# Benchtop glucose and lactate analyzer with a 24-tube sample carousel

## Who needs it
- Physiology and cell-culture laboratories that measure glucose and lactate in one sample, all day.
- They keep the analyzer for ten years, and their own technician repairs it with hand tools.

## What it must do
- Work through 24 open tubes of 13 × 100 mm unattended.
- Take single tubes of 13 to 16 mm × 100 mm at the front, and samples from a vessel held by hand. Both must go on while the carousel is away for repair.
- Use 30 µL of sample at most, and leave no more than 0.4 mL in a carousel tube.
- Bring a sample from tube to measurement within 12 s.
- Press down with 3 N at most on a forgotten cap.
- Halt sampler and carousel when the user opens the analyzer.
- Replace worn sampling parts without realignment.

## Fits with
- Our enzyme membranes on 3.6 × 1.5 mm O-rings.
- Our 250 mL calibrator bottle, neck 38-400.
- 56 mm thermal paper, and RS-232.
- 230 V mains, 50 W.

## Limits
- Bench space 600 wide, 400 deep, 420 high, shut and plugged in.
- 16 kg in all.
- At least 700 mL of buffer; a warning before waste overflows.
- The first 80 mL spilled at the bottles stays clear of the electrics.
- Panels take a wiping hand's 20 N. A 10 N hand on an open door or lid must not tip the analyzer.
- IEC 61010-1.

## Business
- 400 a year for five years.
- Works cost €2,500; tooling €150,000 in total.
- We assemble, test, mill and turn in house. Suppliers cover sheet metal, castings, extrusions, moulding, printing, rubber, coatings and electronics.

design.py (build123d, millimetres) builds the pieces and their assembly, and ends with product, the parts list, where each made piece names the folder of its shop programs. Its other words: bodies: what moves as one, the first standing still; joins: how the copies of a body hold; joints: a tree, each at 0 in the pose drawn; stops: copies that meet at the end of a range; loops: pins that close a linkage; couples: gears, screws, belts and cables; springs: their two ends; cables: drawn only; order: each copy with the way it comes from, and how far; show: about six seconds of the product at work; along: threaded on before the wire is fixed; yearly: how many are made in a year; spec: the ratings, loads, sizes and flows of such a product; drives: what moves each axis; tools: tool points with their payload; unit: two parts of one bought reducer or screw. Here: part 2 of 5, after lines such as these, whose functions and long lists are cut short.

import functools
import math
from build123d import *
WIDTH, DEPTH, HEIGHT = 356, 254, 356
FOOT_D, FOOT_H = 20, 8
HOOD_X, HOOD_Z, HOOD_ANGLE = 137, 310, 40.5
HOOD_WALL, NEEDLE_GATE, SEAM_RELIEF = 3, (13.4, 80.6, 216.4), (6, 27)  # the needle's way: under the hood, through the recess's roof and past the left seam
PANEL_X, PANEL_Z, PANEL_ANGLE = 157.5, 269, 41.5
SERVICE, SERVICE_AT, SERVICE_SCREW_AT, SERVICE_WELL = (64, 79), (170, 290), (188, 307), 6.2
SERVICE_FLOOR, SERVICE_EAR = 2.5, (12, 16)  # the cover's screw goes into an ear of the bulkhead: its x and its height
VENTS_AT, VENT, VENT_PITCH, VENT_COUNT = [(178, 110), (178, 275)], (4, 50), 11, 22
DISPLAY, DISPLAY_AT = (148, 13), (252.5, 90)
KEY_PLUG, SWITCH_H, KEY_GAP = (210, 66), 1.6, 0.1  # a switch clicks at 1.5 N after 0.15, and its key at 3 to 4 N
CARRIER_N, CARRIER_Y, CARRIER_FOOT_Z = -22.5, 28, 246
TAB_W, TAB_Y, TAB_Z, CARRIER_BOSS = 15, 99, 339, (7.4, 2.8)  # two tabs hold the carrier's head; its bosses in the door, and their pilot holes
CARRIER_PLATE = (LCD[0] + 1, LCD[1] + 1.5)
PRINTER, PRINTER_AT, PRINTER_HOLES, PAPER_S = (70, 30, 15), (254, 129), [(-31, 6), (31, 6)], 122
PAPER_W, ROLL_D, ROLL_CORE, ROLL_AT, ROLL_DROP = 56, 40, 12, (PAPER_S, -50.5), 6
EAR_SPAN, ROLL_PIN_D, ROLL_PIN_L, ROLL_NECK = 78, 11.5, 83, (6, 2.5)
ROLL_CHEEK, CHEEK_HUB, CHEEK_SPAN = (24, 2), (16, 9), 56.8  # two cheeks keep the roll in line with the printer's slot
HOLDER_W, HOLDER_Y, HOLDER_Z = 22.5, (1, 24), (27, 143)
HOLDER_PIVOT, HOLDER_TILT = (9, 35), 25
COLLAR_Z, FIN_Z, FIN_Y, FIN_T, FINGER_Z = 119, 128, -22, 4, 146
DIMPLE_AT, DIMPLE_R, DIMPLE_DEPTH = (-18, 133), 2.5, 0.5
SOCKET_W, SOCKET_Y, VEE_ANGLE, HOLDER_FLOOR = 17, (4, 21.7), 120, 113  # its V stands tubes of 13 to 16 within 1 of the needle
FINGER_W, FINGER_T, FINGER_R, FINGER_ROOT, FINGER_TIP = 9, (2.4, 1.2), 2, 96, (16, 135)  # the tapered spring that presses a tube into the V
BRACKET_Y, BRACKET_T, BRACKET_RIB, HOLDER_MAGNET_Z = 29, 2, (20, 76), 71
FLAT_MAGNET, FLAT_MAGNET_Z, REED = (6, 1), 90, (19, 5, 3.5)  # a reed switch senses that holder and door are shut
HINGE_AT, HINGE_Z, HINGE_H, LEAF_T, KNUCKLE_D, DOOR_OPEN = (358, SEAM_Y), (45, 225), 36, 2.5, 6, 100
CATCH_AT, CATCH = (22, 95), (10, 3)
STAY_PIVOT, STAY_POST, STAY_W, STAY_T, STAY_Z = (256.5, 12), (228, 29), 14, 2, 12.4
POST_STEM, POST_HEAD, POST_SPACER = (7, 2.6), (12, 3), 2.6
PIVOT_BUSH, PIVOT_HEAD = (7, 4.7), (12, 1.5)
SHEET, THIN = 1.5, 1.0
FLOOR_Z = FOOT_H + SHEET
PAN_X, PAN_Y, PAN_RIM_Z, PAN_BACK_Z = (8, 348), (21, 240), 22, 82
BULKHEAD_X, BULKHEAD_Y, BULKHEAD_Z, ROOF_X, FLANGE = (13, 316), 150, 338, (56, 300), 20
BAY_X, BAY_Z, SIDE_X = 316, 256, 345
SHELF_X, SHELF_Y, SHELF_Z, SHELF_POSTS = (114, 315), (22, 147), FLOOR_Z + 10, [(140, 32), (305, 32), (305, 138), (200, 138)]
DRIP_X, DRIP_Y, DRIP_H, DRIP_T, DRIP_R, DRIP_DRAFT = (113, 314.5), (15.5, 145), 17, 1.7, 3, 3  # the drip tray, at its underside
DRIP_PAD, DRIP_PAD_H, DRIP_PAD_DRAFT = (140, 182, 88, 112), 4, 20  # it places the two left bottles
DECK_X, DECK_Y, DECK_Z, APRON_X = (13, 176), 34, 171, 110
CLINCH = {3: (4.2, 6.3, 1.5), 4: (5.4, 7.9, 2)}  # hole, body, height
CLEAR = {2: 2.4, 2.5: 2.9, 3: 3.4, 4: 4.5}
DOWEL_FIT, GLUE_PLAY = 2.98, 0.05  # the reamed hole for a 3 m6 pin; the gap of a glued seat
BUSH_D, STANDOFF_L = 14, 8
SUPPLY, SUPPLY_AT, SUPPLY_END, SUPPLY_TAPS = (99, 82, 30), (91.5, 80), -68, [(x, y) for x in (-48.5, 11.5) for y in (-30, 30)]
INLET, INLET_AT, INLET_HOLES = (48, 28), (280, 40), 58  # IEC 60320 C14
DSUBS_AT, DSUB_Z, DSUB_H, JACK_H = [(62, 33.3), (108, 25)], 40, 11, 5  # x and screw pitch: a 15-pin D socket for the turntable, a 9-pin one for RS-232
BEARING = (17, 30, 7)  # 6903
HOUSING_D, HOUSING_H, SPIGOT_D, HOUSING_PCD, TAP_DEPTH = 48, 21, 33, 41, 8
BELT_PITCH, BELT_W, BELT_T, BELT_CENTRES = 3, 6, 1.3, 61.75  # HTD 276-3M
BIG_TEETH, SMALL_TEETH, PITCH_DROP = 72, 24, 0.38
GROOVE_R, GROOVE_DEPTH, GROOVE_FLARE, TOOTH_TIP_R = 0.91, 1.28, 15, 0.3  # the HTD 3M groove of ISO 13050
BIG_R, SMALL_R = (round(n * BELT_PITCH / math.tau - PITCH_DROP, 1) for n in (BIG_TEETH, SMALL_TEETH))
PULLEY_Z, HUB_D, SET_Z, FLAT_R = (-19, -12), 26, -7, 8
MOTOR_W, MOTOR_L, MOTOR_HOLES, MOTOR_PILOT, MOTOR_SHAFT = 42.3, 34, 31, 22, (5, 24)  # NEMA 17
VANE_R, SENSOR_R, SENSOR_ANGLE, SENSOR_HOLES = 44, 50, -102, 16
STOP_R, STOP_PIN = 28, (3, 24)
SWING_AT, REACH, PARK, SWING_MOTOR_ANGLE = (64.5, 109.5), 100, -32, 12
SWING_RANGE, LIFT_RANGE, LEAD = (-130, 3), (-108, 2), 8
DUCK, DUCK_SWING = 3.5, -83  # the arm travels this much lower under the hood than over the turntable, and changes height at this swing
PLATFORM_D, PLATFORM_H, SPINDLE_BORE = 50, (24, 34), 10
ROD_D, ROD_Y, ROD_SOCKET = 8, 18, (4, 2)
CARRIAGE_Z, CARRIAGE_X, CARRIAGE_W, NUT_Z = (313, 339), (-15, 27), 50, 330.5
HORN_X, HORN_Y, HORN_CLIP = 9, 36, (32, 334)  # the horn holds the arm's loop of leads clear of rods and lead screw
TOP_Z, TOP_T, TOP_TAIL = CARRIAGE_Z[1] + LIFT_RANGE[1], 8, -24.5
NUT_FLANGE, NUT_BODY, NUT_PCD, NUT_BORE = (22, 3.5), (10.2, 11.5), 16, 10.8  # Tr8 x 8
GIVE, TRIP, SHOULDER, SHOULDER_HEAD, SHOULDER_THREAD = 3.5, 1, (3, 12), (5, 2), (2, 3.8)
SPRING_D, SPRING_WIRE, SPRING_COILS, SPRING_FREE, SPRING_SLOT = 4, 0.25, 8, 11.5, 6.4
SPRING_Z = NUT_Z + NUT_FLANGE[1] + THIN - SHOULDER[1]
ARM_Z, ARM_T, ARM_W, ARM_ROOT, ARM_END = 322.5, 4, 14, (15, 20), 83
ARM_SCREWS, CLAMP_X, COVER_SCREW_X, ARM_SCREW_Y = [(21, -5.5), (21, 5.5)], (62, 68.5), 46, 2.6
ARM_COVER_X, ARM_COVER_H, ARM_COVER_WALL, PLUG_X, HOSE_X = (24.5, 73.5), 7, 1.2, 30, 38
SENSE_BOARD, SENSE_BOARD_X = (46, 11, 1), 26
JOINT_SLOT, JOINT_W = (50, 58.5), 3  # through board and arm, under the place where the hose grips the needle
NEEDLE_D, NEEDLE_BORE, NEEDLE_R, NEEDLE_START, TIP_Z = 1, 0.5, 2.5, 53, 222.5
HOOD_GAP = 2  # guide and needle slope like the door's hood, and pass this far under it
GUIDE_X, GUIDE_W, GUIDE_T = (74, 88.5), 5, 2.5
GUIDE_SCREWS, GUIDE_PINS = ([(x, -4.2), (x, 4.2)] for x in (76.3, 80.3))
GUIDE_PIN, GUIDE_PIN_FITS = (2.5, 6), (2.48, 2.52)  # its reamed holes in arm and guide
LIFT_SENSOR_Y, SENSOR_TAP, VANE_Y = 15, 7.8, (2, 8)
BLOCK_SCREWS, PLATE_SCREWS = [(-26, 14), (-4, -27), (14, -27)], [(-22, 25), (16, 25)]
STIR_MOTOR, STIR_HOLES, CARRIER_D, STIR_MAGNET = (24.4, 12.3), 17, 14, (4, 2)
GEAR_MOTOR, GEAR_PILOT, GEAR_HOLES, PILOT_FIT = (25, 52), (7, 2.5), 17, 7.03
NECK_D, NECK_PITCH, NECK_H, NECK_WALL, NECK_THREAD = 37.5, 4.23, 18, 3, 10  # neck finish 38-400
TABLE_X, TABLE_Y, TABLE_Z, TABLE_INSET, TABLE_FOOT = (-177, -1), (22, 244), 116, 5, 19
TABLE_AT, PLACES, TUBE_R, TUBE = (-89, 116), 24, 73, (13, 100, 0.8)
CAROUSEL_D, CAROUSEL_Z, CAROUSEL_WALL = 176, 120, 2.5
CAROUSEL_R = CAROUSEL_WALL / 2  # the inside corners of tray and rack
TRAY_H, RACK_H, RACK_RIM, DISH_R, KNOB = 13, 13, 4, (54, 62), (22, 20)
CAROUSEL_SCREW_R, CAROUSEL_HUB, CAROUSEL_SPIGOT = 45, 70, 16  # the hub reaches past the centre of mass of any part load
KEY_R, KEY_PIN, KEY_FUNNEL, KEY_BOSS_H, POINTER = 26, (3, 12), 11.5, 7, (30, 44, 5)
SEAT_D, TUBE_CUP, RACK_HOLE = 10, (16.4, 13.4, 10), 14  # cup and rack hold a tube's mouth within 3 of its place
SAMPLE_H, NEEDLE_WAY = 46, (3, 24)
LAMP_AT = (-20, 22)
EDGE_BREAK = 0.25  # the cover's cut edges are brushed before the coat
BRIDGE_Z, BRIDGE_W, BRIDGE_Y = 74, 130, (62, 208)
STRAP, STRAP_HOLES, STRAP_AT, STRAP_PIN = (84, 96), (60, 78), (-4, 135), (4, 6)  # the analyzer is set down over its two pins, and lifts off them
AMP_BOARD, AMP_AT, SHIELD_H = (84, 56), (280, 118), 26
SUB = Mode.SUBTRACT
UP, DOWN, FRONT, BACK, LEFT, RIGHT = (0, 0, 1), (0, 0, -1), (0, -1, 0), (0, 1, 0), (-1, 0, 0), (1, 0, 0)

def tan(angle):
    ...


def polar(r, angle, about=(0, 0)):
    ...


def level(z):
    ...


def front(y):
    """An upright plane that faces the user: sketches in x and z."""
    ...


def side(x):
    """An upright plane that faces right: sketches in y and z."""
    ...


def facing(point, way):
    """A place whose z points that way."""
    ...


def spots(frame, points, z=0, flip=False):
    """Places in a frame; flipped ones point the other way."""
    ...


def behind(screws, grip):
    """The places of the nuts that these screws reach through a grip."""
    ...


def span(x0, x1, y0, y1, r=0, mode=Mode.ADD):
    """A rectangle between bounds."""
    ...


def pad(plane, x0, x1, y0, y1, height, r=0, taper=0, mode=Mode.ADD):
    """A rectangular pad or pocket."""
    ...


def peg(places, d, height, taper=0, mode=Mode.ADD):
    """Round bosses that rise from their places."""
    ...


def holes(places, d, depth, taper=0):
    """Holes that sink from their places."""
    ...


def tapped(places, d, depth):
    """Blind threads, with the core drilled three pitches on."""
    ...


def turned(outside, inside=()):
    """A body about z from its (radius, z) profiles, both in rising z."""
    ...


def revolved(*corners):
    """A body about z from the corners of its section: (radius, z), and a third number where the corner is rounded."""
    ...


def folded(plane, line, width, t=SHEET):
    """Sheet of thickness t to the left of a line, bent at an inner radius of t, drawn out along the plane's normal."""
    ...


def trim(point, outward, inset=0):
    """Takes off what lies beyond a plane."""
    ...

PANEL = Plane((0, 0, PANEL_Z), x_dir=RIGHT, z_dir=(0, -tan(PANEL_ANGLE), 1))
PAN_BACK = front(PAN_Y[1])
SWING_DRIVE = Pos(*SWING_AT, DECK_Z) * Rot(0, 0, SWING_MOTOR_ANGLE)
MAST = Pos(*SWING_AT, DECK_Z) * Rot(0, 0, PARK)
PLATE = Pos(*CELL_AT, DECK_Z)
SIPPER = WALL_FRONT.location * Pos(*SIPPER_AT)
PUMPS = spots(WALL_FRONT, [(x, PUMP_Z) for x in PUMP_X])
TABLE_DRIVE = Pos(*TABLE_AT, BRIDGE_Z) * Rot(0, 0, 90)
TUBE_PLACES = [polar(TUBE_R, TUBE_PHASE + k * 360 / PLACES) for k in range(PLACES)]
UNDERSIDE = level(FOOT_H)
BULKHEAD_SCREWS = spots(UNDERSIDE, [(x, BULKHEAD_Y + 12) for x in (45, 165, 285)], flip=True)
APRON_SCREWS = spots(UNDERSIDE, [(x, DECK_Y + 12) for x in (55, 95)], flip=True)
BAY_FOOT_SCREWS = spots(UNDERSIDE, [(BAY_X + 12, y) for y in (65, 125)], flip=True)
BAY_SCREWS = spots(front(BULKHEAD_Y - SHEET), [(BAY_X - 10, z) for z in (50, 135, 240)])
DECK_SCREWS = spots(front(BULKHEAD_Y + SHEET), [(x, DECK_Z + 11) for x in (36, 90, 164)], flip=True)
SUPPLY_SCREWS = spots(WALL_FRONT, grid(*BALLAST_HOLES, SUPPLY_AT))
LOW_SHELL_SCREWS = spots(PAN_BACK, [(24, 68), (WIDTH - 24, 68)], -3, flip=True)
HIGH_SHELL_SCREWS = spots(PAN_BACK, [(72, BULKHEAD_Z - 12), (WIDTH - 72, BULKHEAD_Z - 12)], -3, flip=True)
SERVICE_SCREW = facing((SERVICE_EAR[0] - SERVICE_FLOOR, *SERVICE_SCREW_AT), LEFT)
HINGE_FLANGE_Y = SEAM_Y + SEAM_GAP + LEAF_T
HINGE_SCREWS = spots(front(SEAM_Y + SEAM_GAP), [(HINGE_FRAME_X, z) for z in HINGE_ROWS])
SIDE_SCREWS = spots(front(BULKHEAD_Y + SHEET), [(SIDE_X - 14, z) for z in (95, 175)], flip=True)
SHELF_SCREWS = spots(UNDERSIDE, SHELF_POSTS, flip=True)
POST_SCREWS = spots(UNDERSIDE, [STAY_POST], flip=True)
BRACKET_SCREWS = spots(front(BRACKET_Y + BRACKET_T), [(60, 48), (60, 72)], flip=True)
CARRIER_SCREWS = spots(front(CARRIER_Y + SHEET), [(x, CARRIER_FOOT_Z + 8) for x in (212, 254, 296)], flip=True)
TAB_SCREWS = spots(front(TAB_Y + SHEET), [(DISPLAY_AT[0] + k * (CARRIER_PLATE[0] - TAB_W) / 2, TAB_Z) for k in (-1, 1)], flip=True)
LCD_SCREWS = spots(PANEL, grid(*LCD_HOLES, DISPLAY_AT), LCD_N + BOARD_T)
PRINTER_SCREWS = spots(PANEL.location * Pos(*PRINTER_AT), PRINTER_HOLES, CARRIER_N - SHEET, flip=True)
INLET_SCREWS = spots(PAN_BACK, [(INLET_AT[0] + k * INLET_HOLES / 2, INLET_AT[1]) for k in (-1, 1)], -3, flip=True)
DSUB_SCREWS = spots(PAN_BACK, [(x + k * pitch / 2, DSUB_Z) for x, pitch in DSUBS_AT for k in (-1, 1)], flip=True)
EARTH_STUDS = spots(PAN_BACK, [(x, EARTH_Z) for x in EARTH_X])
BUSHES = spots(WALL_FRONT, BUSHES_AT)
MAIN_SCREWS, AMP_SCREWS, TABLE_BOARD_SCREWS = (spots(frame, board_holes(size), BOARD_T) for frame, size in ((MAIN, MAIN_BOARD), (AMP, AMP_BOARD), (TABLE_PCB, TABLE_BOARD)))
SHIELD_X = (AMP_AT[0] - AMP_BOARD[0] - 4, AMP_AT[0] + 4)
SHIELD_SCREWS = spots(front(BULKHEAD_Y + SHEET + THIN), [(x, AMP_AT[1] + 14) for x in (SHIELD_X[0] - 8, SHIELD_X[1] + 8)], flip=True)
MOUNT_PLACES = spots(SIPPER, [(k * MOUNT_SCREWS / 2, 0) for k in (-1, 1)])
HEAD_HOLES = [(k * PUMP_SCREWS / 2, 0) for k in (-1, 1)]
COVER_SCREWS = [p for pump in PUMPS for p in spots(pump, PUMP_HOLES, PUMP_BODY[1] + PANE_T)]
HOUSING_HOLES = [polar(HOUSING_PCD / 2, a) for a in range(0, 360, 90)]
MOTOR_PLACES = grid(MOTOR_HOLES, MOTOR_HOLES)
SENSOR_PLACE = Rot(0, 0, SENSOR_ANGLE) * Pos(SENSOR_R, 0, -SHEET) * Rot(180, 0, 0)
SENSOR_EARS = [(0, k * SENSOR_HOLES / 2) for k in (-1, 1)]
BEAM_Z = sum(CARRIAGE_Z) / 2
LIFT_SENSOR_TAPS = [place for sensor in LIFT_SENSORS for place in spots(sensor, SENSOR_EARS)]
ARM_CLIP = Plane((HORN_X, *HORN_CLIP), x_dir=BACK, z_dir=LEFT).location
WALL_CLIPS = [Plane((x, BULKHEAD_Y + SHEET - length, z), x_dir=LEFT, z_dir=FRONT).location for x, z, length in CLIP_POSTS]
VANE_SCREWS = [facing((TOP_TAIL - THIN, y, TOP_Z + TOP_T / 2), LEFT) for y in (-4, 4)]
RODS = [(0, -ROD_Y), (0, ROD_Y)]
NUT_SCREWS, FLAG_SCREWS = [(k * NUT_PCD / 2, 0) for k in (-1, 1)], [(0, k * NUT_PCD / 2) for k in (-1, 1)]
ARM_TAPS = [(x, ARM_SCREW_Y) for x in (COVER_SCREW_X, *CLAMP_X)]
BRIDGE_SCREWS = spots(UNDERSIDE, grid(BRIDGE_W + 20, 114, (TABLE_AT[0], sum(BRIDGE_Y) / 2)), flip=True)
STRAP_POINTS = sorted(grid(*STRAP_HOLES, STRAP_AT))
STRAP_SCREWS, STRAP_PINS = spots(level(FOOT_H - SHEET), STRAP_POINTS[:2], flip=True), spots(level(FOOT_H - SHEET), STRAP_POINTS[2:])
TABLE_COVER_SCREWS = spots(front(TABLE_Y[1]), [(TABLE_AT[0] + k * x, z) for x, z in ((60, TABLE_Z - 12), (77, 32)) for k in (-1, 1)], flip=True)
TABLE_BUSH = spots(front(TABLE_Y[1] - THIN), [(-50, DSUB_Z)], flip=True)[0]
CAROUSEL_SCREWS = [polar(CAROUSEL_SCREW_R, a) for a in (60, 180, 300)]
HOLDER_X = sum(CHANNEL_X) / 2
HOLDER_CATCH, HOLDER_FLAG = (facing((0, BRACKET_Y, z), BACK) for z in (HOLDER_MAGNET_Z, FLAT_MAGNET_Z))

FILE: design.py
def make_tube_holder():
    half, (y0, y1), (z0, z1), (py, pz) = HOLDER_W / 2, HOLDER_Y, HOLDER_Z, HOLDER_PIVOT
    with BuildPart() as holder:
        # The back rib rests on the bracket when shut; tilted out, the heel hooks under it
        heel = [tuple(Vector(y - py, -4.5).rotate(Axis.Z, -HOLDER_TILT) + Vector(py, pz))[:2] for y in (BRACKET_Y + BRACKET_T, BRACKET_Y - 3)]
        with BuildSketch(side(-half)):
            Polygon((y0, z0 + 2), (py, z0), (py + 6, z0), (y1 - 4, z0 - 7), (y1 + 2, z0 - 9), *heel, (y1, z0 + 3), (y1, 58), (BRACKET_Y, 64), (BRACKET_Y, 78), (y1, 84), (y1, z1), (y0, z1), align=None)
        extrude(amount=HOLDER_W)
        for k in (-1, 1):
            pad(side(k * (half - BRACKET_T - 0.9)), y0 + 2.5, BRACKET_Y, z0 - 10, pz + 18, k * 3, mode=SUB)
        for depth, y, z in ((BRACKET_T + 0.9, BRACKET_RIB[0] - 1, pz), (2 * BRACKET_T + 0.8, y1 + 1, 58)):
            pad(side(half), y, BRACKET_Y + 1, z, BRACKET_RIB[1] + 1.5, -depth, mode=SUB)
        for z, bulge in ((COLLAR_Z, 0.5), (FIN_Z, 5), (z1, 5)):
            with BuildSketch(level(z)):
                with BuildLine():
                    ThreePointArc((-half, y0), (0, y0 - bulge), (half, y0))
                    Polyline((half, y0), (half, y0 + 2), (-half, y0 + 2), (-half, y0))
                make_face()
        loft(ruled=True)
        with BuildSketch(level(FIN_Z)):
            with BuildLine():
                RadiusArc((-half + 2, y0), (-FIN_T / 2, FIN_Y + FIN_T / 2), 32)
                ThreePointArc((-FIN_T / 2, FIN_Y + FIN_T / 2), (0, FIN_Y), (FIN_T / 2, FIN_Y + FIN_T / 2))
                RadiusArc((FIN_T / 2, FIN_Y + FIN_T / 2), (half - 2, y0), 32)
                Line((half - 2, y0), (-half + 2, y0))
            make_face()
        extrude(amount=z1 - FIN_Z, dir=UP)
        with Locations(*[(k * (FIN_T / 2 + DIMPLE_R - DIMPLE_DEPTH), *DIMPLE_AT) for k in (-1, 1)]):
            Sphere(DIMPLE_R, rotation=(0, 0, 90), mode=SUB)
        # The socket: a V in front, a flat floor, and a lead-in; it drains through the spring's slot
        (apex, back), wide = SOCKET_Y, SOCKET_W / 2
        flank = [(0, apex), (wide, apex + wide / tan(VEE_ANGLE / 2)), (wide, back - 5), (wide - 5, back)]
        for z, grow in ((HOLDER_FLOOR, 0), (z1 - 1, 0), (z1, 1)):
            with BuildSketch(level(z)):
                Polygon(*flank, *[(-x, y) for x, y in flank[:0:-1]], align=None)
                if grow:
                    offset(amount=grow, kind=Kind.INTERSECTION)
        loft(ruled=True, mode=SUB)
        pad(level(FINGER_ROOT), -FINGER_W / 2 - 1, FINGER_W / 2 + 1, y1 - 5, y1, z1 - FINGER_ROOT, mode=SUB)
        (tip_y, tip_z), (root, neck) = FINGER_TIP, (y1 - t for t in FINGER_T)
        with BuildSketch(side(-FINGER_W / 2)) as finger:
            Polygon((y1 - 5, FINGER_ROOT), (y1 - 5, FINGER_ROOT - 1), (y1, FINGER_ROOT - 1), (y1, FINGER_Z), (neck, FINGER_Z), (neck, z1), (tip_y, tip_z + 0.5), (tip_y, tip_z - 0.5), (neck, tip_z - 5), (root, FINGER_ROOT), align=None)
            for corner in ((root, FINGER_ROOT), (neck, tip_z - 5)):
                fillet(finger.vertices().sort_by_distance(corner)[0], FINGER_R)
        extrude(amount=FINGER_W)
        holes([facing((k * (FINGER_W + 1) / 2, y1, FINGER_ROOT), BACK) for k in (-1, 1)], 1, 5)
        holes([HOLDER_CATCH], CATCH[0] + 0.2, CATCH[1])
        pad(front(BRACKET_Y + 1), -half + 4.5, half - 4.5, pz + 7, 62, BRACKET_Y - y0 - 2, 2, mode=SUB)
        pad(front(BRACKET_Y + 1), -half + 2.5, half - 2.5, 80, FINGER_ROOT - 4, BRACKET_Y - y0 - 2, 2, mode=SUB)
        peg(behind([HOLDER_FLAG], 0), FLAT_MAGNET[0] + 3, BRACKET_Y - y0 - 1)
        holes([HOLDER_FLAG], FLAT_MAGNET[0] + 0.2, FLAT_MAGNET[1])
        holes([facing((half, py, pz), RIGHT)], 3, HOLDER_W)
    return holder.part


def make_holder_bracket():
    half, (py, pz) = HOLDER_W / 2 - 0.5, HOLDER_PIVOT
    back = BRACKET_Y + BRACKET_T
    with BuildPart() as bracket:
        folded(level(pz - 4.5), [(HOLDER_X + half, py - 4), (HOLDER_X + half, back), (HOLDER_X - half, back), (HOLDER_X - half, py - 4)], BRACKET_RIB[1] - pz + 4.5, BRACKET_T)
        # Above the two ears only a rib stays, on the right
        pad(level(pz + 4.5), HOLDER_X - half, HOLDER_X + half, py - 4, BRACKET_RIB[0], BRACKET_RIB[1], mode=SUB)
        pad(level(pz + 4.5), HOLDER_X - half, HOLDER_X - half + 2 * BRACKET_T, BRACKET_RIB[0], back, BRACKET_RIB[1], mode=SUB)
        pad(front(back), 53, HOLDER_X, pz + 7, 80, BRACKET_T, 2)
        holes([facing((HOLDER_X + half, py, pz), RIGHT)], 3.2, HOLDER_W)
        holes(BRACKET_SCREWS, CLEAR[3], BRACKET_T)
    return bracket.part


def on_panel(s, n):
    """The (y, z) of a point s up the keypad's slope and n out of it."""
    point = PANEL.from_local_coords((0, s, n))
    return point.Y, point.Z


def make_carrier():
    """Carries display, printer and paper roll on the door, to which it is screwed at foot and head."""
    (x, s), under = PRINTER_AT, CARRIER_N - SHEET
    y, z = on_panel(0, under)
    knee, neck = ((face + SHEET, z + (face + SHEET - y) * tan(PANEL_ANGLE)) for face in (CARRIER_Y, TAB_Y))
    ears = Plane(PANEL.from_local_coords((0, ROLL_AT[0], 0)), x_dir=RIGHT, z_dir=-PANEL.y_dir)
    with BuildPart() as carrier:
        folded(side(x - 50), [(knee[0], CARRIER_FOOT_Z), knee, on_panel(DISPLAY_AT[1] - 10, under)], 100)
        with BuildSketch(PANEL.offset(under)):
            with Locations(DISPLAY_AT):
                RectangleRounded(*CARRIER_PLATE, 3)
            span(x - EAR_SPAN / 2 + 3, x + EAR_SPAN / 2 - 3, DISPLAY_AT[1], s + PRINTER[1] / 2)
        extrude(amount=SHEET)
        for screw in TAB_SCREWS:
            folded(side(screw.position.X - TAB_W / 2), [on_panel(DISPLAY_AT[1], under), neck, (neck[0], TAB_Z)], TAB_W)
        peg(behind(TAB_SCREWS, 0), TAB_W, SHEET)
        roots = [PANEL.from_local_coords((DISPLAY_AT[0] + k * (CARRIER_PLATE[0] / 2 - TAB_W), DISPLAY_AT[1] + CARRIER_PLATE[1] / 2, under + SHEET / 2)) for k in (-1, 1)]
        fillet([carrier.edges().sort_by_distance(root)[0] for root in roots], 2 * SHEET)
        folded(ears.offset(-10), [(x + EAR_SPAN / 2, ROLL_AT[1] - 7), (x + EAR_SPAN / 2, CARRIER_N), (x - EAR_SPAN / 2, CARRIER_N), (x - EAR_SPAN / 2, ROLL_AT[1] - 7)], 19)
        # The roll's pin slides down two slots and drops into their pockets, which keep it when the door is slammed
        bend = Vector(on_panel(ROLL_AT[0], ROLL_AT[1] + ROLL_DROP))
        with BuildSketch(side(x - EAR_SPAN / 2)):
            for end in (on_panel(*ROLL_AT), on_panel(ROLL_AT[0] + 16, ROLL_AT[1] + ROLL_DROP)):
                with Locations((0, 0.2)):
                    SlotCenterPoint((bend + Vector(end)) / 2, end, ROLL_NECK[0] + 0.4)
        extrude(amount=EAR_SPAN, mode=SUB)
        with BuildSketch(PANEL.offset(under)):
            with Locations((x, PAPER_S)):
                SlotOverall(PAPER_W + 6, 5)
            with Locations((KEY_PLUG[0] + 14, KEY_PLUG[1] - 8), (DISPLAY_AT[0] + 56, DISPLAY_AT[1])):
                RectangleRounded(26, 12, 3)
        extrude(amount=SHEET, mode=SUB)
        holes(LCD_SCREWS, CLINCH[3][0], 14)
        holes(PRINTER_SCREWS, CLEAR[3], SHEET)
        holes(CARRIER_SCREWS + TAB_SCREWS, 4, SHEET)
    return carrier.part


NECK_AT = [(ROLL_PIN_L - EAR_SPAN + SHEET + k * ROLL_NECK[1]) / 2 for k in (-1, 1)]
ROLL_PIN_END = [(ROLL_PIN_D / 2 - 0.5, 0), (ROLL_PIN_D / 2, 0.5), (ROLL_PIN_D / 2, NECK_AT[0]), (ROLL_NECK[0] / 2, NECK_AT[0]), (ROLL_NECK[0] / 2, NECK_AT[1]), (ROLL_PIN_D / 2, NECK_AT[1])]
ROLL_PIN_OUT = ROLL_PIN_END + [(r, ROLL_PIN_L - z) for r, z in ROLL_PIN_END[::-1]]


def make_roll_pin():
    with BuildPart() as pin:
        turned(ROLL_PIN_OUT)
    return pin.part


CHEEK_OUT = [(ROLL_CHEEK[0] / 2, 0), (ROLL_CHEEK[0] / 2, ROLL_CHEEK[1]), (CHEEK_HUB[0] / 2, ROLL_CHEEK[1]), (CHEEK_HUB[0] / 2, CHEEK_HUB[1])]
CHEEK_IN = [(ROLL_PIN_D / 2 + 0.15, z) for z in (0, CHEEK_HUB[1])]


def make_roll_cheek():
    """It slips on the roll's pin and fills the room between the roll and the carrier's ear."""
    with BuildPart() as cheek:
        turned(CHEEK_OUT, CHEEK_IN)
    return cheek.part


# ======== Turntable
def drive_holes(frame):
    """What a belt drive needs in its plate."""
    holes([frame], SPIGOT_D + 0.2, SHEET)
    holes(spots(frame, HOUSING_HOLES), CLEAR[3], SHEET)
    holes(spots(frame * SENSOR_PLACE, SENSOR_EARS), CLINCH[3][0], SHEET)
    with BuildSketch(Plane(frame)) as slots:
        with Locations((BELT_CENTRES, 0)):
            SlotCenterToCenter(3, MOTOR_PILOT + 0.3)
            with Locations(*MOTOR_PLACES):
                SlotCenterToCenter(3, CLEAR[3])
    extrude(slots.sketch, amount=-SHEET, mode=SUB)


def make_table_base():
    (x0, x1), (y0, y1), top = TABLE_X, TABLE_Y, TABLE_Z - THIN
    with BuildPart() as base:
        folded(side(x0 + 3.2), [(y0 + TABLE_INSET, top), (y0 + TABLE_INSET, FOOT_H), (y1 - THIN, FOOT_H), (y1 - THIN, top - 2)], x1 - x0 - 6.4, THIN)
        for y, high, inset in ((y0 + TABLE_INSET + THIN, top, 1.3), (y1 - THIN, top - 2, 2.3)):
            pad(front(y), x0 + inset, x1 - inset, FOOT_H + 4, high - 1.1, THIN)
        folded(front(y1 - 6), [(x0 + 1.2, FOOT_H + 14), (x0 + 1.2, FOOT_H), (x1 - 1.2, FOOT_H), (x1 - 1.2, FOOT_H + 14)], y1 - y0 - 16, THIN)
        holes(BRIDGE_SCREWS, CLEAR[4], THIN)
        holes(STRAP_SCREWS, CLINCH[4][0], 4)
        holes(TABLE_BOARD_SCREWS, CLINCH[3][0], 12)
        holes(TABLE_COVER_SCREWS, CLINCH[3][0], 4)
        holes([TABLE_BUSH], BUSH_D, THIN)
        holes(spots(front(y0 + TABLE_INSET), [LAMP_AT]), 5.2, THIN)
    return base.part


def make_table_cover(brushed=True):
    (x0, x1), (y0, y1) = TABLE_X, TABLE_Y
    with BuildPart() as cover:
        folded(front(y1 - 4), [(x1, FOOT_H), (x1, TABLE_Z), (x0, TABLE_Z), (x0, FOOT_H)], y1 - y0 - 4, THIN)
        folded(side(x0 + 4), [(y1, TABLE_Z - 20), (y1, TABLE_Z), (y1 - 20, TABLE_Z)], x1 - x0 - 8, THIN)
        # Return flanges tie the sides to the base
        for line in ([(x0 + 17, y1), (x0, y1), (x0, y1 - 10)], [(x1, y1 - 10), (x1, y1), (x1 - 17, y1)]):
            folded(level(FOOT_H), line, TABLE_Z - FOOT_H - 21, THIN)
        holes([Pos(*TABLE_AT, TABLE_Z)], CAROUSEL_HUB + 2, THIN)
        holes(TABLE_COVER_SCREWS, CLEAR[3], THIN)
        if brushed:
            hub_hole = cover.faces().filter_by(GeomType.CYLINDER).sort_by_distance((*TABLE_AT, TABLE_Z))[0]
            rims = cover.faces().filter_by(GeomType.PLANE).filter_by(lambda face: 2 * face.area < THIN * face.outer_wire().length)
            chamfer({edge for rim in (hub_hole, *rims) for edge in rim.edges() if edge.length > THIN + 0.1}, EDGE_BREAK)
    return cover.part


def make_bridge():
    """Carries the turntable's drive."""
    x, half, floor = TABLE_AT[0], BRIDGE_W / 2, FOOT_H + THIN + SHEET
    with BuildPart() as bridge:
        folded(front(BRIDGE_Y[1]), [(x + half + 17, floor), (x + half, floor), (x + half, BRIDGE_Z), (x - half, BRIDGE_Z), (x - half, floor), (x - half - 17, floor)], BRIDGE_Y[1] - BRIDGE_Y[0])
        drive_holes(TABLE_DRIVE)
        holes(BRIDGE_SCREWS, CLINCH[4][0], 4)
    return bridge.part


def make_strap():
    with BuildPart() as strap:
        with BuildSketch():
            with Locations(STRAP_AT):
                RectangleRounded(*STRAP, 4)
            for points, d in ((STRAP_POINTS[:2], CLEAR[4]), (STRAP_POINTS[2:], STRAP_PIN[0])):
                with Locations(*points):
                    Circle(d / 2, mode=SUB)
        extrude(amount=SHEET)
    return strap.part


HUB_TOP = CAROUSEL_Z - BRIDGE_Z
TABLE_SPINDLE_OUT = [(8, -16), (8.5, -15.5), (8.5, HOUSING_H), (10, HOUSING_H), (10, HUB_TOP - 5), (CAROUSEL_HUB / 2, HUB_TOP - 5), (CAROUSEL_HUB / 2, HUB_TOP),
                     (CAROUSEL_SPIGOT / 2, HUB_TOP), (CAROUSEL_SPIGOT / 2, HUB_TOP + 9), (CAROUSEL_SPIGOT / 2 - 1, HUB_TOP + 10)]


def set_flat():
    pad(front(FLAT_R), -5, 5, SET_Z - 3, SET_Z + 3, -2, mode=SUB)


def make_table_spindle():
    with BuildPart() as spindle:
        turned(TABLE_SPINDLE_OUT)
        set_flat()
        holes([Pos(KEY_R, 0, HUB_TOP)], DOWEL_FIT, 5)
    return spindle.part


def make_index_disc():
    """One slot for each place; the wide one is home."""
    with BuildPart() as disc:
        with BuildSketch():
            Circle(VANE_R)
            Circle(HUB_D / 2 + 0.15, mode=SUB)
            with Locations(*MOTOR_PLACES):
                Circle(CLEAR[3] / 2, mode=SUB)
            with PolarLocations(VANE_R, PLACES, SENSOR_ANGLE - 90):
                Rectangle(10, 2, mode=SUB)
            with PolarLocations(VANE_R, 1, SENSOR_ANGLE - 90):
                Rectangle(10, 5, mode=SUB)
        extrude(amount=THIN)
    return disc.part


def make_carousel_tray():
    r, w, hub = CAROUSEL_D / 2, CAROUSEL_WALL, CAROUSEL_SPIGOT / 2
    with BuildPart() as tray:
        revolved((r - 1.3, 0), (r - 0.3, 1), (r, TRAY_H), (r - w + 0.2, TRAY_H), (r - w - 0.2, w, CAROUSEL_R), (hub + 2.3, w, CAROUSEL_R), (hub + 2.1, 11), (hub + 0.1, 11), (hub + 0.25, 0))
        cup, bore, depth = TUBE_CUP
        mouths, mouth = spots(level(w + depth), TUBE_PLACES), bore + 2 * depth * tan(0.6)
        peg(spots(level(w), TUBE_PLACES), cup, depth, 0.6)
        holes(mouths, mouth, depth, 0.6)
        holes(mouths, mouth + 1, 1, 30)
        holes(spots(level(w), TUBE_PLACES), SEAT_D, w, 1)
        # A funnel leads the key into its hole; further off, the carousel stands plainly aslant on the key
        key = spots(level(0), [(KEY_R, 0)], flip=True)
        peg([Pos(KEY_R, 0, w)], KEY_FUNNEL + 1.5, KEY_BOSS_H - w, 35)
        holes(key, KEY_PIN[0] + 0.45, KEY_BOSS_H, 1)
        holes(key, KEY_FUNNEL, (KEY_FUNNEL - KEY_PIN[0]) / 2, 45)
        holes(spots(level(w), CAROUSEL_SCREWS), 3.3, w, 1)
    return tray.part


def rack_underside():
    """The corners of the rack's hollow side, from its skirt in to the axis."""
    r, w, top, (inner, outer), (knob_d, knob_h) = CAROUSEL_D / 2, CAROUSEL_WALL, TRAY_H + RACK_H, DISH_R, KNOB
    return [(r - 3.3, TRAY_H), (r - 3.6, top - 3, CAROUSEL_R / 2), (outer + 1.2, top - 3, CAROUSEL_R), (inner + 1.2, TRAY_H + 1, CAROUSEL_R + w), (knob_d / 2 - 2, TRAY_H + 1, CAROUSEL_R + w),
            (knob_d / 2 - 3, TRAY_H + knob_h - w, CAROUSEL_R), (0, TRAY_H + knob_h - w)]


def make_carousel_rack():
    r, w, top, (inner, outer), (knob_d, knob_h) = CAROUSEL_D / 2, CAROUSEL_WALL, TRAY_H + RACK_H, DISH_R, KNOB
    with BuildPart() as rack:
        revolved(*rack_underside()[::-1], (r - 1.3, TRAY_H), (r - 1.1, top - RACK_RIM), (r, top - RACK_RIM), (r - 0.1, top - 0.8), (r - 0.9, top), (outer, top), (inner, TRAY_H + 1 + w, CAROUSEL_R),
                 (knob_d / 2 + 0.3, TRAY_H + 1 + w, CAROUSEL_R), (knob_d / 2 - 0.6, TRAY_H + knob_h - 1.5), (knob_d / 2 - 2, TRAY_H + knob_h), (0, TRAY_H + knob_h))
        holes(spots(level(top), TUBE_PLACES), RACK_HOLE, 3, 4.5)
        holes(spots(level(top), TUBE_PLACES), RACK_HOLE + 1.5, 1, 45)
        # The pointer shows where the key belongs
        with BuildSketch(level(TRAY_H + 1 + w)):
            Polygon((POINTER[0], -POINTER[2]), (POINTER[1], 0), (POINTER[0], POINTER[2]), align=None)
        extrude(amount=0.5, taper=10)
        peg(spots(level(w), CAROUSEL_SCREWS), 6.2, TRAY_H + 1.5 - w, -1)
        holes(spots(level(w), CAROUSEL_SCREWS, flip=True), 2.3, TRAY_H + 1 - w, 0.6)
    return rack.part


def round_tube(r, low, high, mode=Mode.ADD):
    with BuildSketch(Plane.XZ) as section:
        span(0, r, low + r, high)
        with Locations((0, low + r)):
            Circle(r)
        span(-r - 1, 0, low - 1, high, mode=SUB)
    revolve(section.sketch, Axis.Z, mode=mode)


def make_test_tube():
    d, length, wall = TUBE
    with BuildPart() as tube:
        round_tube(d / 2, 0, length)
        round_tube(d / 2 - wall, wall, length, SUB)
    return tube.part


def make_sample():
    with BuildPart() as sample:
        round_tube(TUBE[0] / 2 - TUBE[2] - 0.02, TUBE[2] + 0.01, SAMPLE_H)
        holes([Pos(0, 0, SAMPLE_H)], *NEEDLE_WAY)
    return sample.part


def make_bottle(size):
    w, d, shoulder, height = size
    with BuildPart() as bottle:
        for inset, mode in ((0, Mode.ADD), (1, SUB)):
            pad(level(inset), -w / 2 + inset, w / 2 - inset, -d / 2 + inset, d / 2 - inset, shoulder - inset, 11 - inset, mode=mode)
            for rise, draw in ((0, 0), (5, 1), (min(12, height - NECK_H - shoulder), 5)):
                with BuildSketch(level(shoulder + rise - inset * (rise > 5))):
                    RectangleRounded(w - 2 * (inset + draw), d - 2 * (inset + draw), 11 - inset + draw)
            loft(ruled=True, mode=mode)
            peg([Pos(0, 0, shoulder + 2)], NECK_D - 2 * NECK_WALL * inset, height - shoulder - 2, mode=mode)
    return bottle.part


# ======== Chassis
def make_base_pan():
    (x0, x1), (y0, y1) = PAN_X, PAN_Y
    with BuildPart() as pan:
        folded(front(y1 - 6), [(x0, PAN_RIM_Z), (x0, FOOT_H), (x1, FOOT_H), (x1, PAN_RIM_Z)], y1 - y0 - 6)
        folded(side(x0 + 5), [(y1 - 20, FOOT_H), (y1, FOOT_H), (y1, PAN_BACK_Z)], x1 - x0 - 10)
        holes(BULKHEAD_SCREWS + APRON_SCREWS + BAY_FOOT_SCREWS + POST_SCREWS, CLEAR[4], SHEET)
        holes(SHELF_SCREWS, CLEAR[3], SHEET)
        holes(LOW_SHELL_SCREWS, CLINCH[4][0], 5)
        holes(INLET_SCREWS, CLINCH[3][0], 5)
        holes(DSUB_SCREWS, 3.2, SHEET)
        holes(behind(EARTH_STUDS, 0), 4, SHEET)
        with BuildSketch(PAN_BACK):
            with Locations(INLET_AT):
                RectangleRounded(INLET[0] + 0.4, INLET[1] + 0.4, 1)
            for x, pitch in DSUBS_AT:
                with Locations((x, DSUB_Z)):
                    RectangleRounded(pitch - 6.4, DSUB_H - 0.6, 2)
        extrude(amount=SHEET, mode=SUB)
        with BuildSketch(UNDERSIDE):
            with Locations((SUPPLY_AT[0] + 8, 200)), GridLocations(VENT_PITCH, 0, 11, 1):
                SlotOverall(44, VENT[0], rotation=90)
            # A hole and a slot for the pins of the turntable's strap
            with Locations(STRAP_POINTS[2]):
                Circle(STRAP_PIN[0] / 2 + 0.15)
            with Locations(STRAP_POINTS[3]):
                SlotCenterToCenter(1, STRAP_PIN[0] + 0.3, rotation=90)
        extrude(amount=SHEET, mode=SUB)
    return pan.part

def make_bulkhead():
    (x0, x1), y = BULKHEAD_X, BULKHEAD_Y
    with BuildPart() as wall:
        folded(side(x0), [(y, BULKHEAD_Z - 6), (y, FLOOR_Z), (y + FLANGE, FLOOR_Z)], x1 - x0)
        folded(side(ROOF_X[0]), [(PAN_Y[1], BULKHEAD_Z - FLANGE), (PAN_Y[1], BULKHEAD_Z), (y, BULKHEAD_Z), (y, BULKHEAD_Z - FLANGE)], ROOF_X[1] - ROOF_X[0])
        pad(front(y + SHEET), x1, SIDE_X - 1, FLOOR_Z + 5, BAY_Z, SHEET)
        # The ear for the service cover's screw, between two relief notches
        (x, height), (screw_y, z) = SERVICE_EAR, SERVICE_SCREW_AT
        pad(front(y + SHEET), x, x + 3 * SHEET, z - height / 2 - 2, z + height / 2 + 2, SHEET, mode=SUB)
        folded(level(z - height / 2), [(x, screw_y + height / 2), (x, y), (x + 10, y)], height)
        holes([SERVICE_SCREW], CLINCH[3][0], SERVICE_FLOOR + SHEET)
        holes(BULKHEAD_SCREWS + BAY_SCREWS + HIGH_SHELL_SCREWS, CLINCH[4][0], 5)
        holes(MAIN_SCREWS + AMP_SCREWS + SHIELD_SCREWS + COVER_SCREWS + WALL_CLIPS, CLINCH[3][0], 25)
        holes(DECK_SCREWS + SUPPLY_SCREWS + SIDE_SCREWS, CLEAR[4], SHEET)
        holes(MOUNT_PLACES + spots(SIPPER, [*HEAD_HOLES, (0, 0)]), CLEAR[3], SHEET)
        holes(PUMPS, GEAR_MOTOR[0] + 0.6, SHEET)
        holes(BUSHES, BUSH_D, SHEET)
        with BuildSketch(level(BULKHEAD_Z)):
            with Locations((WIDTH / 2, y + 45)), GridLocations(2 * VENT_PITCH, 0, 10, 1):
                SlotOverall(56, 2 * VENT[0], rotation=90)
        extrude(amount=-SHEET, mode=SUB)
    return wall.part


def make_bay_wall():
    """The right wall of the bottle bay; the door hangs on its front flange."""
    x = BAY_X + SHEET
    with BuildPart() as wall:
        folded(level(FLOOR_Z + 5), [(SIDE_X - 1, HINGE_FLANGE_Y + SHEET), (x, HINGE_FLANGE_Y + SHEET), (x, BULKHEAD_Y), (BAY_X - FLANGE + 3, BULKHEAD_Y)], BAY_Z - FLOOR_Z - 5)
        folded(front(135), [(BAY_X, FLOOR_Z + 15), (BAY_X, FLOOR_Z), (BAY_X + FLANGE, FLOOR_Z)], 80)
        holes(BAY_SCREWS + HINGE_SCREWS, CLEAR[4], LEAF_T + SHEET)
        holes(BAY_FOOT_SCREWS, CLINCH[4][0], 4)
    return wall.part


def make_side_wall():
    """With the bay wall and the bulkhead it makes a closed box, which carries the open door without twisting."""
    y = HINGE_FLANGE_Y + SHEET
    with BuildPart() as wall:
        folded(level(FLOOR_Z + 5), [(BAY_X + 5, y), (SIDE_X, y), (SIDE_X, BULKHEAD_Y), (BAY_X + 3, BULKHEAD_Y)], BAY_Z - FLOOR_Z - 5)
        holes(SIDE_SCREWS + HINGE_SCREWS, CLINCH[4][0], LEAF_T + 2 * SHEET)
    return wall.part


def make_shelf():
    """The drip tray slides on it, and the door's stay under it."""
    with BuildPart() as shelf:
        pad(level(SHELF_Z), *SHELF_X, *SHELF_Y, -SHEET, 4)
        holes(spots(level(SHELF_Z), SHELF_POSTS), CLINCH[3][0], SHEET)
    return shelf.part


@functools.cache
def drip_tub(inset=0, height=DRIP_H):
    """The drip tray's outside, or with an inset the room inside it."""
    (x0, x1), (y0, y1), (a0, a1, b0, b1) = DRIP_X, DRIP_Y, DRIP_PAD
    with BuildPart() as tub:
        pad(level(inset), x0 + inset, x1 - inset, y0 + inset, y1 - inset, height - inset, 10 - inset, -DRIP_DRAFT)
        fillet(tub.faces().sort_by(Axis.Z)[0].edges(), DRIP_R + DRIP_T - inset)
        wall = (DRIP_T - inset) * tan(45 - DRIP_PAD_DRAFT / 2)
        pad(level(inset), a0 + wall, a1 - wall, b0 + wall, b1 - wall, DRIP_PAD_H, 8 - wall, DRIP_PAD_DRAFT, SUB)
    return tub.part


def make_drip_tray():
    """It lies under bottles, pumps and sump, and is drawn out with the bottles to be emptied and washed."""
    with BuildPart() as tray:
        add(drip_tub())
        add(drip_tub(DRIP_T), mode=SUB)
    return tray.part


# From the stay's pivot to the post in the pan, with the door shut and open
STAY_SHUT = math.dist(STAY_PIVOT, STAY_POST)
STAY_OPEN = ((Vector(STAY_PIVOT) - Vector(HINGE_AT)).rotate(Axis.Z, DOOR_OPEN) + Vector(HINGE_AT) - Vector(STAY_POST)).length
POST_H = POST_STEM[1] + POST_HEAD[1]
POST_OUT = [(POST_STEM[0] / 2, 0), (POST_STEM[0] / 2, POST_STEM[1]), (POST_HEAD[0] / 2, POST_STEM[1]), (POST_HEAD[0] / 2, POST_H)]
POST_FLATS = 10
POST_SPACER_OUT, POST_SPACER_IN = ([(d / 2, 0), (d / 2, POST_SPACER)] for d in (POST_HEAD[0], CLEAR[4]))


def make_stay():
    """The end of its slot stops the door."""
    play = 0.2
    with BuildPart() as stay:
        with BuildSketch():
            span(-STAY_W / 2, STAY_OPEN + STAY_W / 2 + 2, -STAY_W / 2, STAY_W / 2, STAY_W / 2 - 0.5)
            Circle(CLINCH[4][0] / 2, mode=SUB)
            SlotCenterPoint(((STAY_SHUT - 3 + STAY_OPEN - play) / 2, 0), (STAY_OPEN - play, 0), POST_STEM[0] + 2 * play, mode=SUB)
        extrude(amount=STAY_T)
    return stay.part


def make_stay_post():
    with BuildPart() as post:
        turned(POST_OUT, [(2, 0), (2, POST_H)])
        for k in (-1, 1):
            pad(level(POST_STEM[1]), -POST_HEAD[0], POST_HEAD[0], *sorted((k * POST_FLATS / 2, k * POST_HEAD[0])), POST_HEAD[1], mode=SUB)
    return post.part


def make_post_spacer():
    with BuildPart() as spacer:
        turned(POST_SPACER_OUT, POST_SPACER_IN)
    return spacer.part


PIVOT_OUT = [(PIVOT_HEAD[0] / 2, 0), (PIVOT_HEAD[0] / 2, PIVOT_HEAD[1]), (PIVOT_BUSH[0] / 2, PIVOT_HEAD[1]), (PIVOT_BUSH[0] / 2, PIVOT_HEAD[1] + PIVOT_BUSH[1] - 0.3), (PIVOT_BUSH[0] / 2 - 0.3, PIVOT_HEAD[1] + PIVOT_BUSH[1])]
PIVOT_IN = [(2.1, 0), (2.1, PIVOT_HEAD[1] + PIVOT_BUSH[1])]


def make_pivot_bush():
    """Screwed to the stay from outside, it turns in the door's sill."""
    with BuildPart() as bush:
        turned(PIVOT_OUT, PIVOT_IN)
    return bush.part


def make_deck():
    (x0, x1), under = DECK_X, DECK_Z - SHEET
    with BuildPart() as deck:
        folded(side(x0), [(DECK_Y + 3, under), (BULKHEAD_Y, under), (BULKHEAD_Y, DECK_Z + FLANGE - 2)], x1 - x0)
        folded(side(x0), [(DECK_Y + 20, DECK_Z), (DECK_Y, DECK_Z), (DECK_Y, FLOOR_Z), (DECK_Y + FLANGE, FLOOR_Z)], APRON_X - x0)
        drive_holes(SWING_DRIVE)
        holes(DECK_SCREWS + APRON_SCREWS, CLINCH[4][0], 4)
        holes(spots(PLATE, PLATE_SCREWS), CLINCH[3][0], SHEET)
        holes([PLATE], STIR_MOTOR[0] + 1.6, SHEET)
        # The stop pin runs in this slot and ends the swing both ways
        with BuildSketch(Plane(MAST.position, x_dir=polar(1, PARK), z_dir=UP)):
            SlotArc(Edge.make_circle(STOP_R, start_angle=180 + SWING_RANGE[0], end_angle=180 + SWING_RANGE[1]), STOP_PIN[0] + 0.8)
        extrude(amount=SHEET, dir=DOWN, mode=SUB)
    return deck.part


def make_shield():
    """Keeps motor noise from the probe amplifier."""
    (x0, x1), y = SHIELD_X, BULKHEAD_Y + SHEET
    with BuildPart() as shield:
        folded(level(AMP_AT[1] - 4), [(x0 - 14, y), (x0 + THIN, y), (x0 + THIN, y + SHIELD_H), (x1 - THIN, y + SHIELD_H), (x1 - THIN, y), (x1 + 14, y)], AMP_BOARD[1] + 8, THIN)
        holes(SHIELD_SCREWS, CLEAR[3], THIN)
    return shield.part


# ======== Belt drive and sipper
SEAT_R = BEARING[1] / 2 - 0.005  # M7 for the 6903
HOUSING_OUT = [(SPIGOT_D / 2 - 0.3, -SHEET), (SPIGOT_D / 2, 0.3 - SHEET), (SPIGOT_D / 2, 0), (HOUSING_D / 2, 0), (HOUSING_D / 2, HOUSING_H - 1), (HOUSING_D / 2 - 1, HOUSING_H)]
HOUSING_IN = [(SEAT_R + 0.3, -SHEET), (SEAT_R, 0.3 - SHEET), (SEAT_R, BEARING[2] - SHEET), (SEAT_R - 1.5, BEARING[2] - SHEET), (SEAT_R - 1.5, HOUSING_H - BEARING[2]),
              (SEAT_R, HOUSING_H - BEARING[2]), (SEAT_R, HOUSING_H - 0.5), (SEAT_R + 0.5, HOUSING_H)]


def make_bearing_housing():
    with BuildPart() as housing:
        turned(HOUSING_OUT, HOUSING_IN)
        tapped(spots(level(0), HOUSING_HOLES, flip=True), 3, TAP_DEPTH)
    return housing.part


@functools.cache
def pulley_outline(r, teeth):
    """Round-bottomed grooves whose flanks flare out into rounded tips."""
    centre = (r - GROOVE_DEPTH + GROOVE_R, 0)
    x, y = polar(GROOVE_R, 90 + GROOVE_FLARE, centre)
    with BuildSketch() as outline:
        Circle(r)
        with BuildSketch(mode=Mode.PRIVATE) as groove:
            with BuildLine():
                ThreePointArc((x, y), (r - GROOVE_DEPTH, 0), (x, -y))
                Polyline((x, -y), (x + 1, -y - tan(GROOVE_FLARE)), (x + 1, y + tan(GROOVE_FLARE)), (x, y))
            make_face()
        with PolarLocations(0, teeth):
            add(groove.sketch, mode=SUB)
        fillet([v for v in outline.vertices() if abs(math.hypot(v.X, v.Y) - r) < 1e-4], TOOTH_TIP_R)
    return outline.sketch


def pulley_grooves(r, teeth, low, high):
    with BuildSketch(level(low)) as grooves:
        Circle(r + 1)
        add(pulley_outline(r, teeth), mode=SUB)
    extrude(grooves.sketch, amount=high - low, mode=SUB)


BORE_R = BEARING[0] / 2
PULLEY_OUT = [(BIG_R, PULLEY_Z[0]), (BIG_R, PULLEY_Z[1]), (HUB_D / 2, PULLEY_Z[1]), (HUB_D / 2, -3), (10.2, -3), (10.2, -SHEET)]
PULLEY_IN = [(MOTOR_PILOT / 2 + 0.05, PULLEY_Z[0]), (MOTOR_PILOT / 2 + 0.05, PULLEY_Z[0] + 2.3), (BORE_R + 0.02, PULLEY_Z[0] + 2.3), (BORE_R + 0.02, -SHEET - 0.3), (BORE_R + 0.3, -SHEET)]
PULLEY_SET = facing((0, HUB_D / 2, SET_Z), BACK)


def make_large_pulley():
    """72 teeth for an HTD 3M belt; its underside takes a NEMA 17 motor."""
    with BuildPart() as pulley:
        turned(PULLEY_OUT, PULLEY_IN)
        pulley_grooves(BIG_R, BIG_TEETH, *PULLEY_Z)
        holes(spots(level(PULLEY_Z[1]), MOTOR_PLACES), CLEAR[3], PULLEY_Z[1] - PULLEY_Z[0])
        holes([Pos(-STOP_R, 0, PULLEY_Z[1])], DOWEL_FIT, PULLEY_Z[1] - PULLEY_Z[0])
        holes([PULLEY_SET], 4, 6)
    return pulley.part


SPINDLE_OUT = [(BORE_R - 0.5, -16), (BORE_R, -15.5), (BORE_R, HOUSING_H), (10, HOUSING_H), (10, PLATFORM_H[0]), (PLATFORM_D / 2, PLATFORM_H[0]), (PLATFORM_D / 2, PLATFORM_H[1] - 0.5), (PLATFORM_D / 2 - 0.5, PLATFORM_H[1])]
SPINDLE_IN = [(SPINDLE_BORE / 2, -16), (SPINDLE_BORE / 2, PLATFORM_H[1])]
CBORE = {2: (4.4, 2.2), 2.5: (4.9, 2.7), 3: (6, 3.2)}


def counterbored(places, d, through, sunk=None):
    holes(places, CLEAR[d], through)
    holes(places, CBORE[d][0], sunk or CBORE[d][1])


def make_swing_spindle():
    with BuildPart() as spindle:
        turned(SPINDLE_OUT, SPINDLE_IN)
        set_flat()
        holes(spots(level(PLATFORM_H[1]), RODS), ROD_D, ROD_SOCKET[0])
        counterbored(spots(level(PLATFORM_H[0]), RODS, flip=True), 3, 10)
    return spindle.part


def make_swing_vane():
    """Its sector is in the sensor while the needle is on the hood's side; its edge is home, where the arm changes height."""
    start, end = (SWING_MOTOR_ANGLE + SENSOR_ANGLE - PARK - swing for swing in (SWING_RANGE[1] + 3, DUCK_SWING))
    with BuildPart() as vane:
        with BuildSketch():
            with BuildLine():
                ThreePointArc(*[polar(VANE_R, angle) for angle in (start, (start + end) / 2, end)])
                Polyline(polar(VANE_R, end), (0, 0), polar(VANE_R, start))
            make_face()
            Circle(STOP_R + 4)
            Circle(HUB_D / 2 + 0.15, mode=SUB)
            with Locations(*MOTOR_PLACES, (-STOP_R, 0)):
                Circle(CLEAR[3] / 2, mode=SUB)
        extrude(amount=THIN)
    return vane.part


def make_carriage():
    (x0, x1), (z0, z1), half = CARRIAGE_X, CARRIAGE_Z, CARRIAGE_W / 2
    with BuildPart() as carriage:
        with BuildSketch(level(z0)) as plan:
            span(x0, -x0, -half, half, 4)
            span(0, x1, -ARM_ROOT[1] / 2, ARM_ROOT[1] / 2, 2)
            span(HORN_X, -x0, 0, HORN_Y, 1)
            fillet([plan.vertices().sort_by_distance((*corner, 0))[0] for corner in ((-x0, -ARM_ROOT[1] / 2), (-x0, ARM_ROOT[1] / 2), (HORN_X, half))], 3.2)
        extrude(amount=z1 - z0)
        pad(level(NUT_Z - GIVE), x0, x1, -12, 12, z1 - NUT_Z + GIVE, mode=SUB)
        pad(level(ARM_Z), ARM_ROOT[0], x1, -half, half, z1 - ARM_Z, mode=SUB)
        # One rod guides; the other, in a slot, only keeps the carriage from turning
        holes(spots(level(z1), RODS[1:]), ROD_D + 0.05, z1 - z0)
        with BuildSketch(level(z0)):
            with Locations(RODS[0]):
                SlotCenterToCenter(0.5, ROD_D + 0.05, rotation=90)
        extrude(amount=z1 - z0, mode=SUB)
        with BuildSketch(level(SPRING_Z)):
            SlotCenterToCenter(NUT_PCD, SPRING_SLOT)
        extrude(amount=z1 - SPRING_Z, mode=SUB)
        holes([Pos(0, 0, NUT_Z)], NUT_BORE, NUT_Z - z0)
        holes(spots(level(SPRING_Z), NUT_SCREWS), SHOULDER_THREAD[0], SPRING_Z - z0)
        holes(spots(level(ARM_Z), ARM_SCREWS), 3, ARM_Z - z0)
        tapped(LIFT_SENSOR_TAPS, 3, SENSOR_TAP)
        holes([ARM_CLIP], 3, -x0 - HORN_X)
    return carriage.part


def make_relief_spring():
    with BuildPart() as spring:
        turned(*[[(r, 0), (r, NUT_Z - SPRING_Z)] for r in (SPRING_D / 2, SPRING_D / 2 - SPRING_WIRE)])
    return spring.part


def make_crash_flag():
    """It is screwed on the nut's flange, z = 0, and its leg stands just over the beam of the crash sensor."""
    x, edge = TOP_TAIL - THIN, BEAM_Z + TRIP - NUT_Z - NUT_FLANGE[1]
    with BuildPart() as flag:
        peg([Pos()], NUT_FLANGE[0], THIN)
        folded(front(-VANE_Y[0]), [(-6, THIN), (x, THIN), (x, edge)], VANE_Y[1] - VANE_Y[0], THIN)
        holes([Pos(0, 0, THIN)], 9, THIN)
        holes(spots(level(THIN), NUT_SCREWS + FLAG_SCREWS), CLEAR[3], THIN)
    return flag.part


VANE_TAPS, VANE_TAP = [Pos(0, 0, -TOP_Z) * p * Pos(0, 0, -THIN) for p in VANE_SCREWS], 6.5


def make_top_block():
    with BuildPart() as block:
        with BuildSketch() as plan:
            SlotCenterToCenter(2 * ROD_Y, 16, rotation=90)
            span(TOP_TAIL, 0, -8, 8, 1)
            fillet([v for v in plan.vertices() if abs(v.X + 8) < 0.01 and abs(v.Y) < 9], 4)
        extrude(amount=TOP_T)
        holes(spots(level(0), RODS, flip=True), ROD_D, ROD_SOCKET[1])
        counterbored(spots(level(TOP_T), RODS), 3, TOP_T)
        tapped(VANE_TAPS, 3, VANE_TAP)
    return block.part


def make_lift_vane():
    """The carriage's home sensor meets its edge at the height at which the arm passes under the hood."""
    with BuildPart() as vane:
        with BuildSketch():
            span(-VANE_Y[1], VANE_Y[1], 0, TOP_T, 1)
            span(*VANE_Y, BEAM_Z - DUCK - TOP_Z, TOP_T / 2, 1)
            with Locations((-4, TOP_T / 2), (4, TOP_T / 2)):
                Circle(CLEAR[3] / 2, mode=SUB)
        extrude(amount=THIN)
    return vane.part


def under_hood(x, depth=0):
    """The height of the arm's sloping outline at x along it."""
    return HOOD_Z + DUCK + (SWING_AT[1] - x) * tan(HOOD_ANGLE) - (HOOD_WALL + HOOD_GAP + depth) / math.cos(math.radians(HOOD_ANGLE))


def joint_slot(height):
    with BuildSketch() as slot:
        with Locations((sum(JOINT_SLOT) / 2, 0)):
            SlotOverall(JOINT_SLOT[1] - JOINT_SLOT[0], JOINT_W)
    extrude(slot.sketch, amount=height, mode=SUB)


def make_arm():
    start, root = ARM_ROOT
    with BuildPart() as arm:
        with BuildSketch():
            span(start, ARM_END, -ARM_W / 2, ARM_W / 2, 1)
            Polygon((start, -root / 2), (CARRIAGE_X[1], -root / 2), (CARRIAGE_X[1] + 14, -ARM_W / 2), (CARRIAGE_X[1] + 14, ARM_W / 2), (CARRIAGE_X[1], root / 2), (start, root / 2), align=None)
        extrude(amount=ARM_T)
        joint_slot(ARM_T)
        holes(spots(level(ARM_T), ARM_SCREWS), CLEAR[3], ARM_T)
        holes(spots(level(ARM_T), ARM_TAPS + GUIDE_SCREWS), 2, ARM_T)
        holes(spots(level(ARM_T), GUIDE_PINS), GUIDE_PIN_FITS[0], ARM_T)
    return arm.part


def make_arm_cover():
    (start, end), w, h, half = ARM_COVER_X, ARM_COVER_WALL, ARM_COVER_H, ARM_W / 2
    with BuildPart() as cover:
        pad(level(0), start, end, -half, half, h, 1)
        pad(level(0), start + w, end - w, w - half, half - w, h - w, mode=SUB)
        seat = [Pos(COVER_SCREW_X, ARM_SCREW_Y, h)]
        peg([Pos(COVER_SCREW_X, ARM_SCREW_Y, SENSE_BOARD[2])], 4.8, h - SENSE_BOARD[2] - 0.5)
        peg([Pos(COVER_SCREW_X, ARM_SCREW_Y, 3.8)], 6.8, h - 4.3)
        holes(seat, CLEAR[2], h)
        holes(seat, 4.4, 2)
        # Ways for the sensing lead's plug, the hose and the needle
        pad(front(half), PLUG_X - 3, PLUG_X + 3, 0, 4.5, w, mode=SUB)
        holes([facing((HOSE_X, half, 3.8), BACK)], 2.4, w)
        pad(level(0), end - w, end, -1.2, 1.2, 2.8, mode=SUB)
    return cover.part


# The needle lies on the sensing board, runs down under the hood to its knee, and hangs 92 free from there
NEEDLE_Z = ARM_Z + ARM_T + SENSE_BOARD[2] + NEEDLE_D / 2
KNEE_Z = under_hood(REACH, NEEDLE_D / 2)
NEEDLE_PATH = [(NEEDLE_START, NEEDLE_Z), (REACH - (NEEDLE_Z - KNEE_Z) / tan(HOOD_ANGLE), NEEDLE_Z), (REACH, KNEE_Z), (REACH, TIP_Z)]


def make_needle():
    with BuildPart() as needle:
        with BuildLine(Plane.XZ):
            FilletPolyline(*NEEDLE_PATH, radius=NEEDLE_R)
        with BuildSketch(side(NEEDLE_START)):
            with Locations((0, NEEDLE_Z)):
                Circle(NEEDLE_D / 2)
                Circle(NEEDLE_BORE / 2, mode=SUB)
        sweep()
    return needle.part


GROOVE_PATH = [(x, z - ARM_Z - ARM_T) for x, z in NEEDLE_PATH[:3]]


def make_needle_guide(grooved=True):
    """The needle is set plumb in a jig and glued into its groove. The two are changed as one, and two dowels place them on the arm, whose top is z = 0."""
    start, end = GUIDE_X
    with BuildPart() as guide:
        with BuildSketch() as plan:
            span(start, ARM_END, -ARM_W / 2, ARM_W / 2, 0.5)
            span(start, end, -GUIDE_W / 2, GUIDE_W / 2)
            fillet([plan.vertices().sort_by_distance((ARM_END, k * GUIDE_W / 2, 0))[0] for k in (-1, 1)], 1.6)
        extrude(amount=GUIDE_T)
        pad(level(0), ARM_END + 1.6, end, -GUIDE_W / 2, GUIDE_W / 2, -ARM_T)
        holes(spots(level(GUIDE_T), GUIDE_SCREWS), CLEAR[2], GUIDE_T)
        holes(spots(level(GUIDE_T), GUIDE_PINS), GUIDE_PIN_FITS[1], GUIDE_T)
        if grooved:
            trim((end, 0, under_hood(end) - ARM_Z - ARM_T), (tan(HOOD_ANGLE), 0, 1))
            with BuildLine(Plane.XZ):
                FilletPolyline(*GROOVE_PATH, radius=NEEDLE_R)
            with BuildSketch(side(NEEDLE_START)):
                with Locations((0, GROOVE_PATH[0][1] + 1)):
                    SlotCenterToCenter(2, NEEDLE_D + GLUE_PLAY, rotation=90)
            sweep(mode=SUB)
    return guide.part


def make_needle_clamp():
    """It stands on its heel and on the needle, which its screw so presses on the sensing board's pad."""
    with BuildPart() as clamp:
        pad(level(0), -3, 3, -3, ARM_SCREW_Y + 2.9, 2.2)
        pad(level(0), -3, 3, -3, ARM_SCREW_Y + 1.7, 0.4, mode=SUB)
        pad(level(0), -3, 3, -0.55, 0.55, NEEDLE_D, mode=SUB)
        holes([Pos(0, ARM_SCREW_Y, 2.2)], 2.2, 2.2)
    return clamp.part
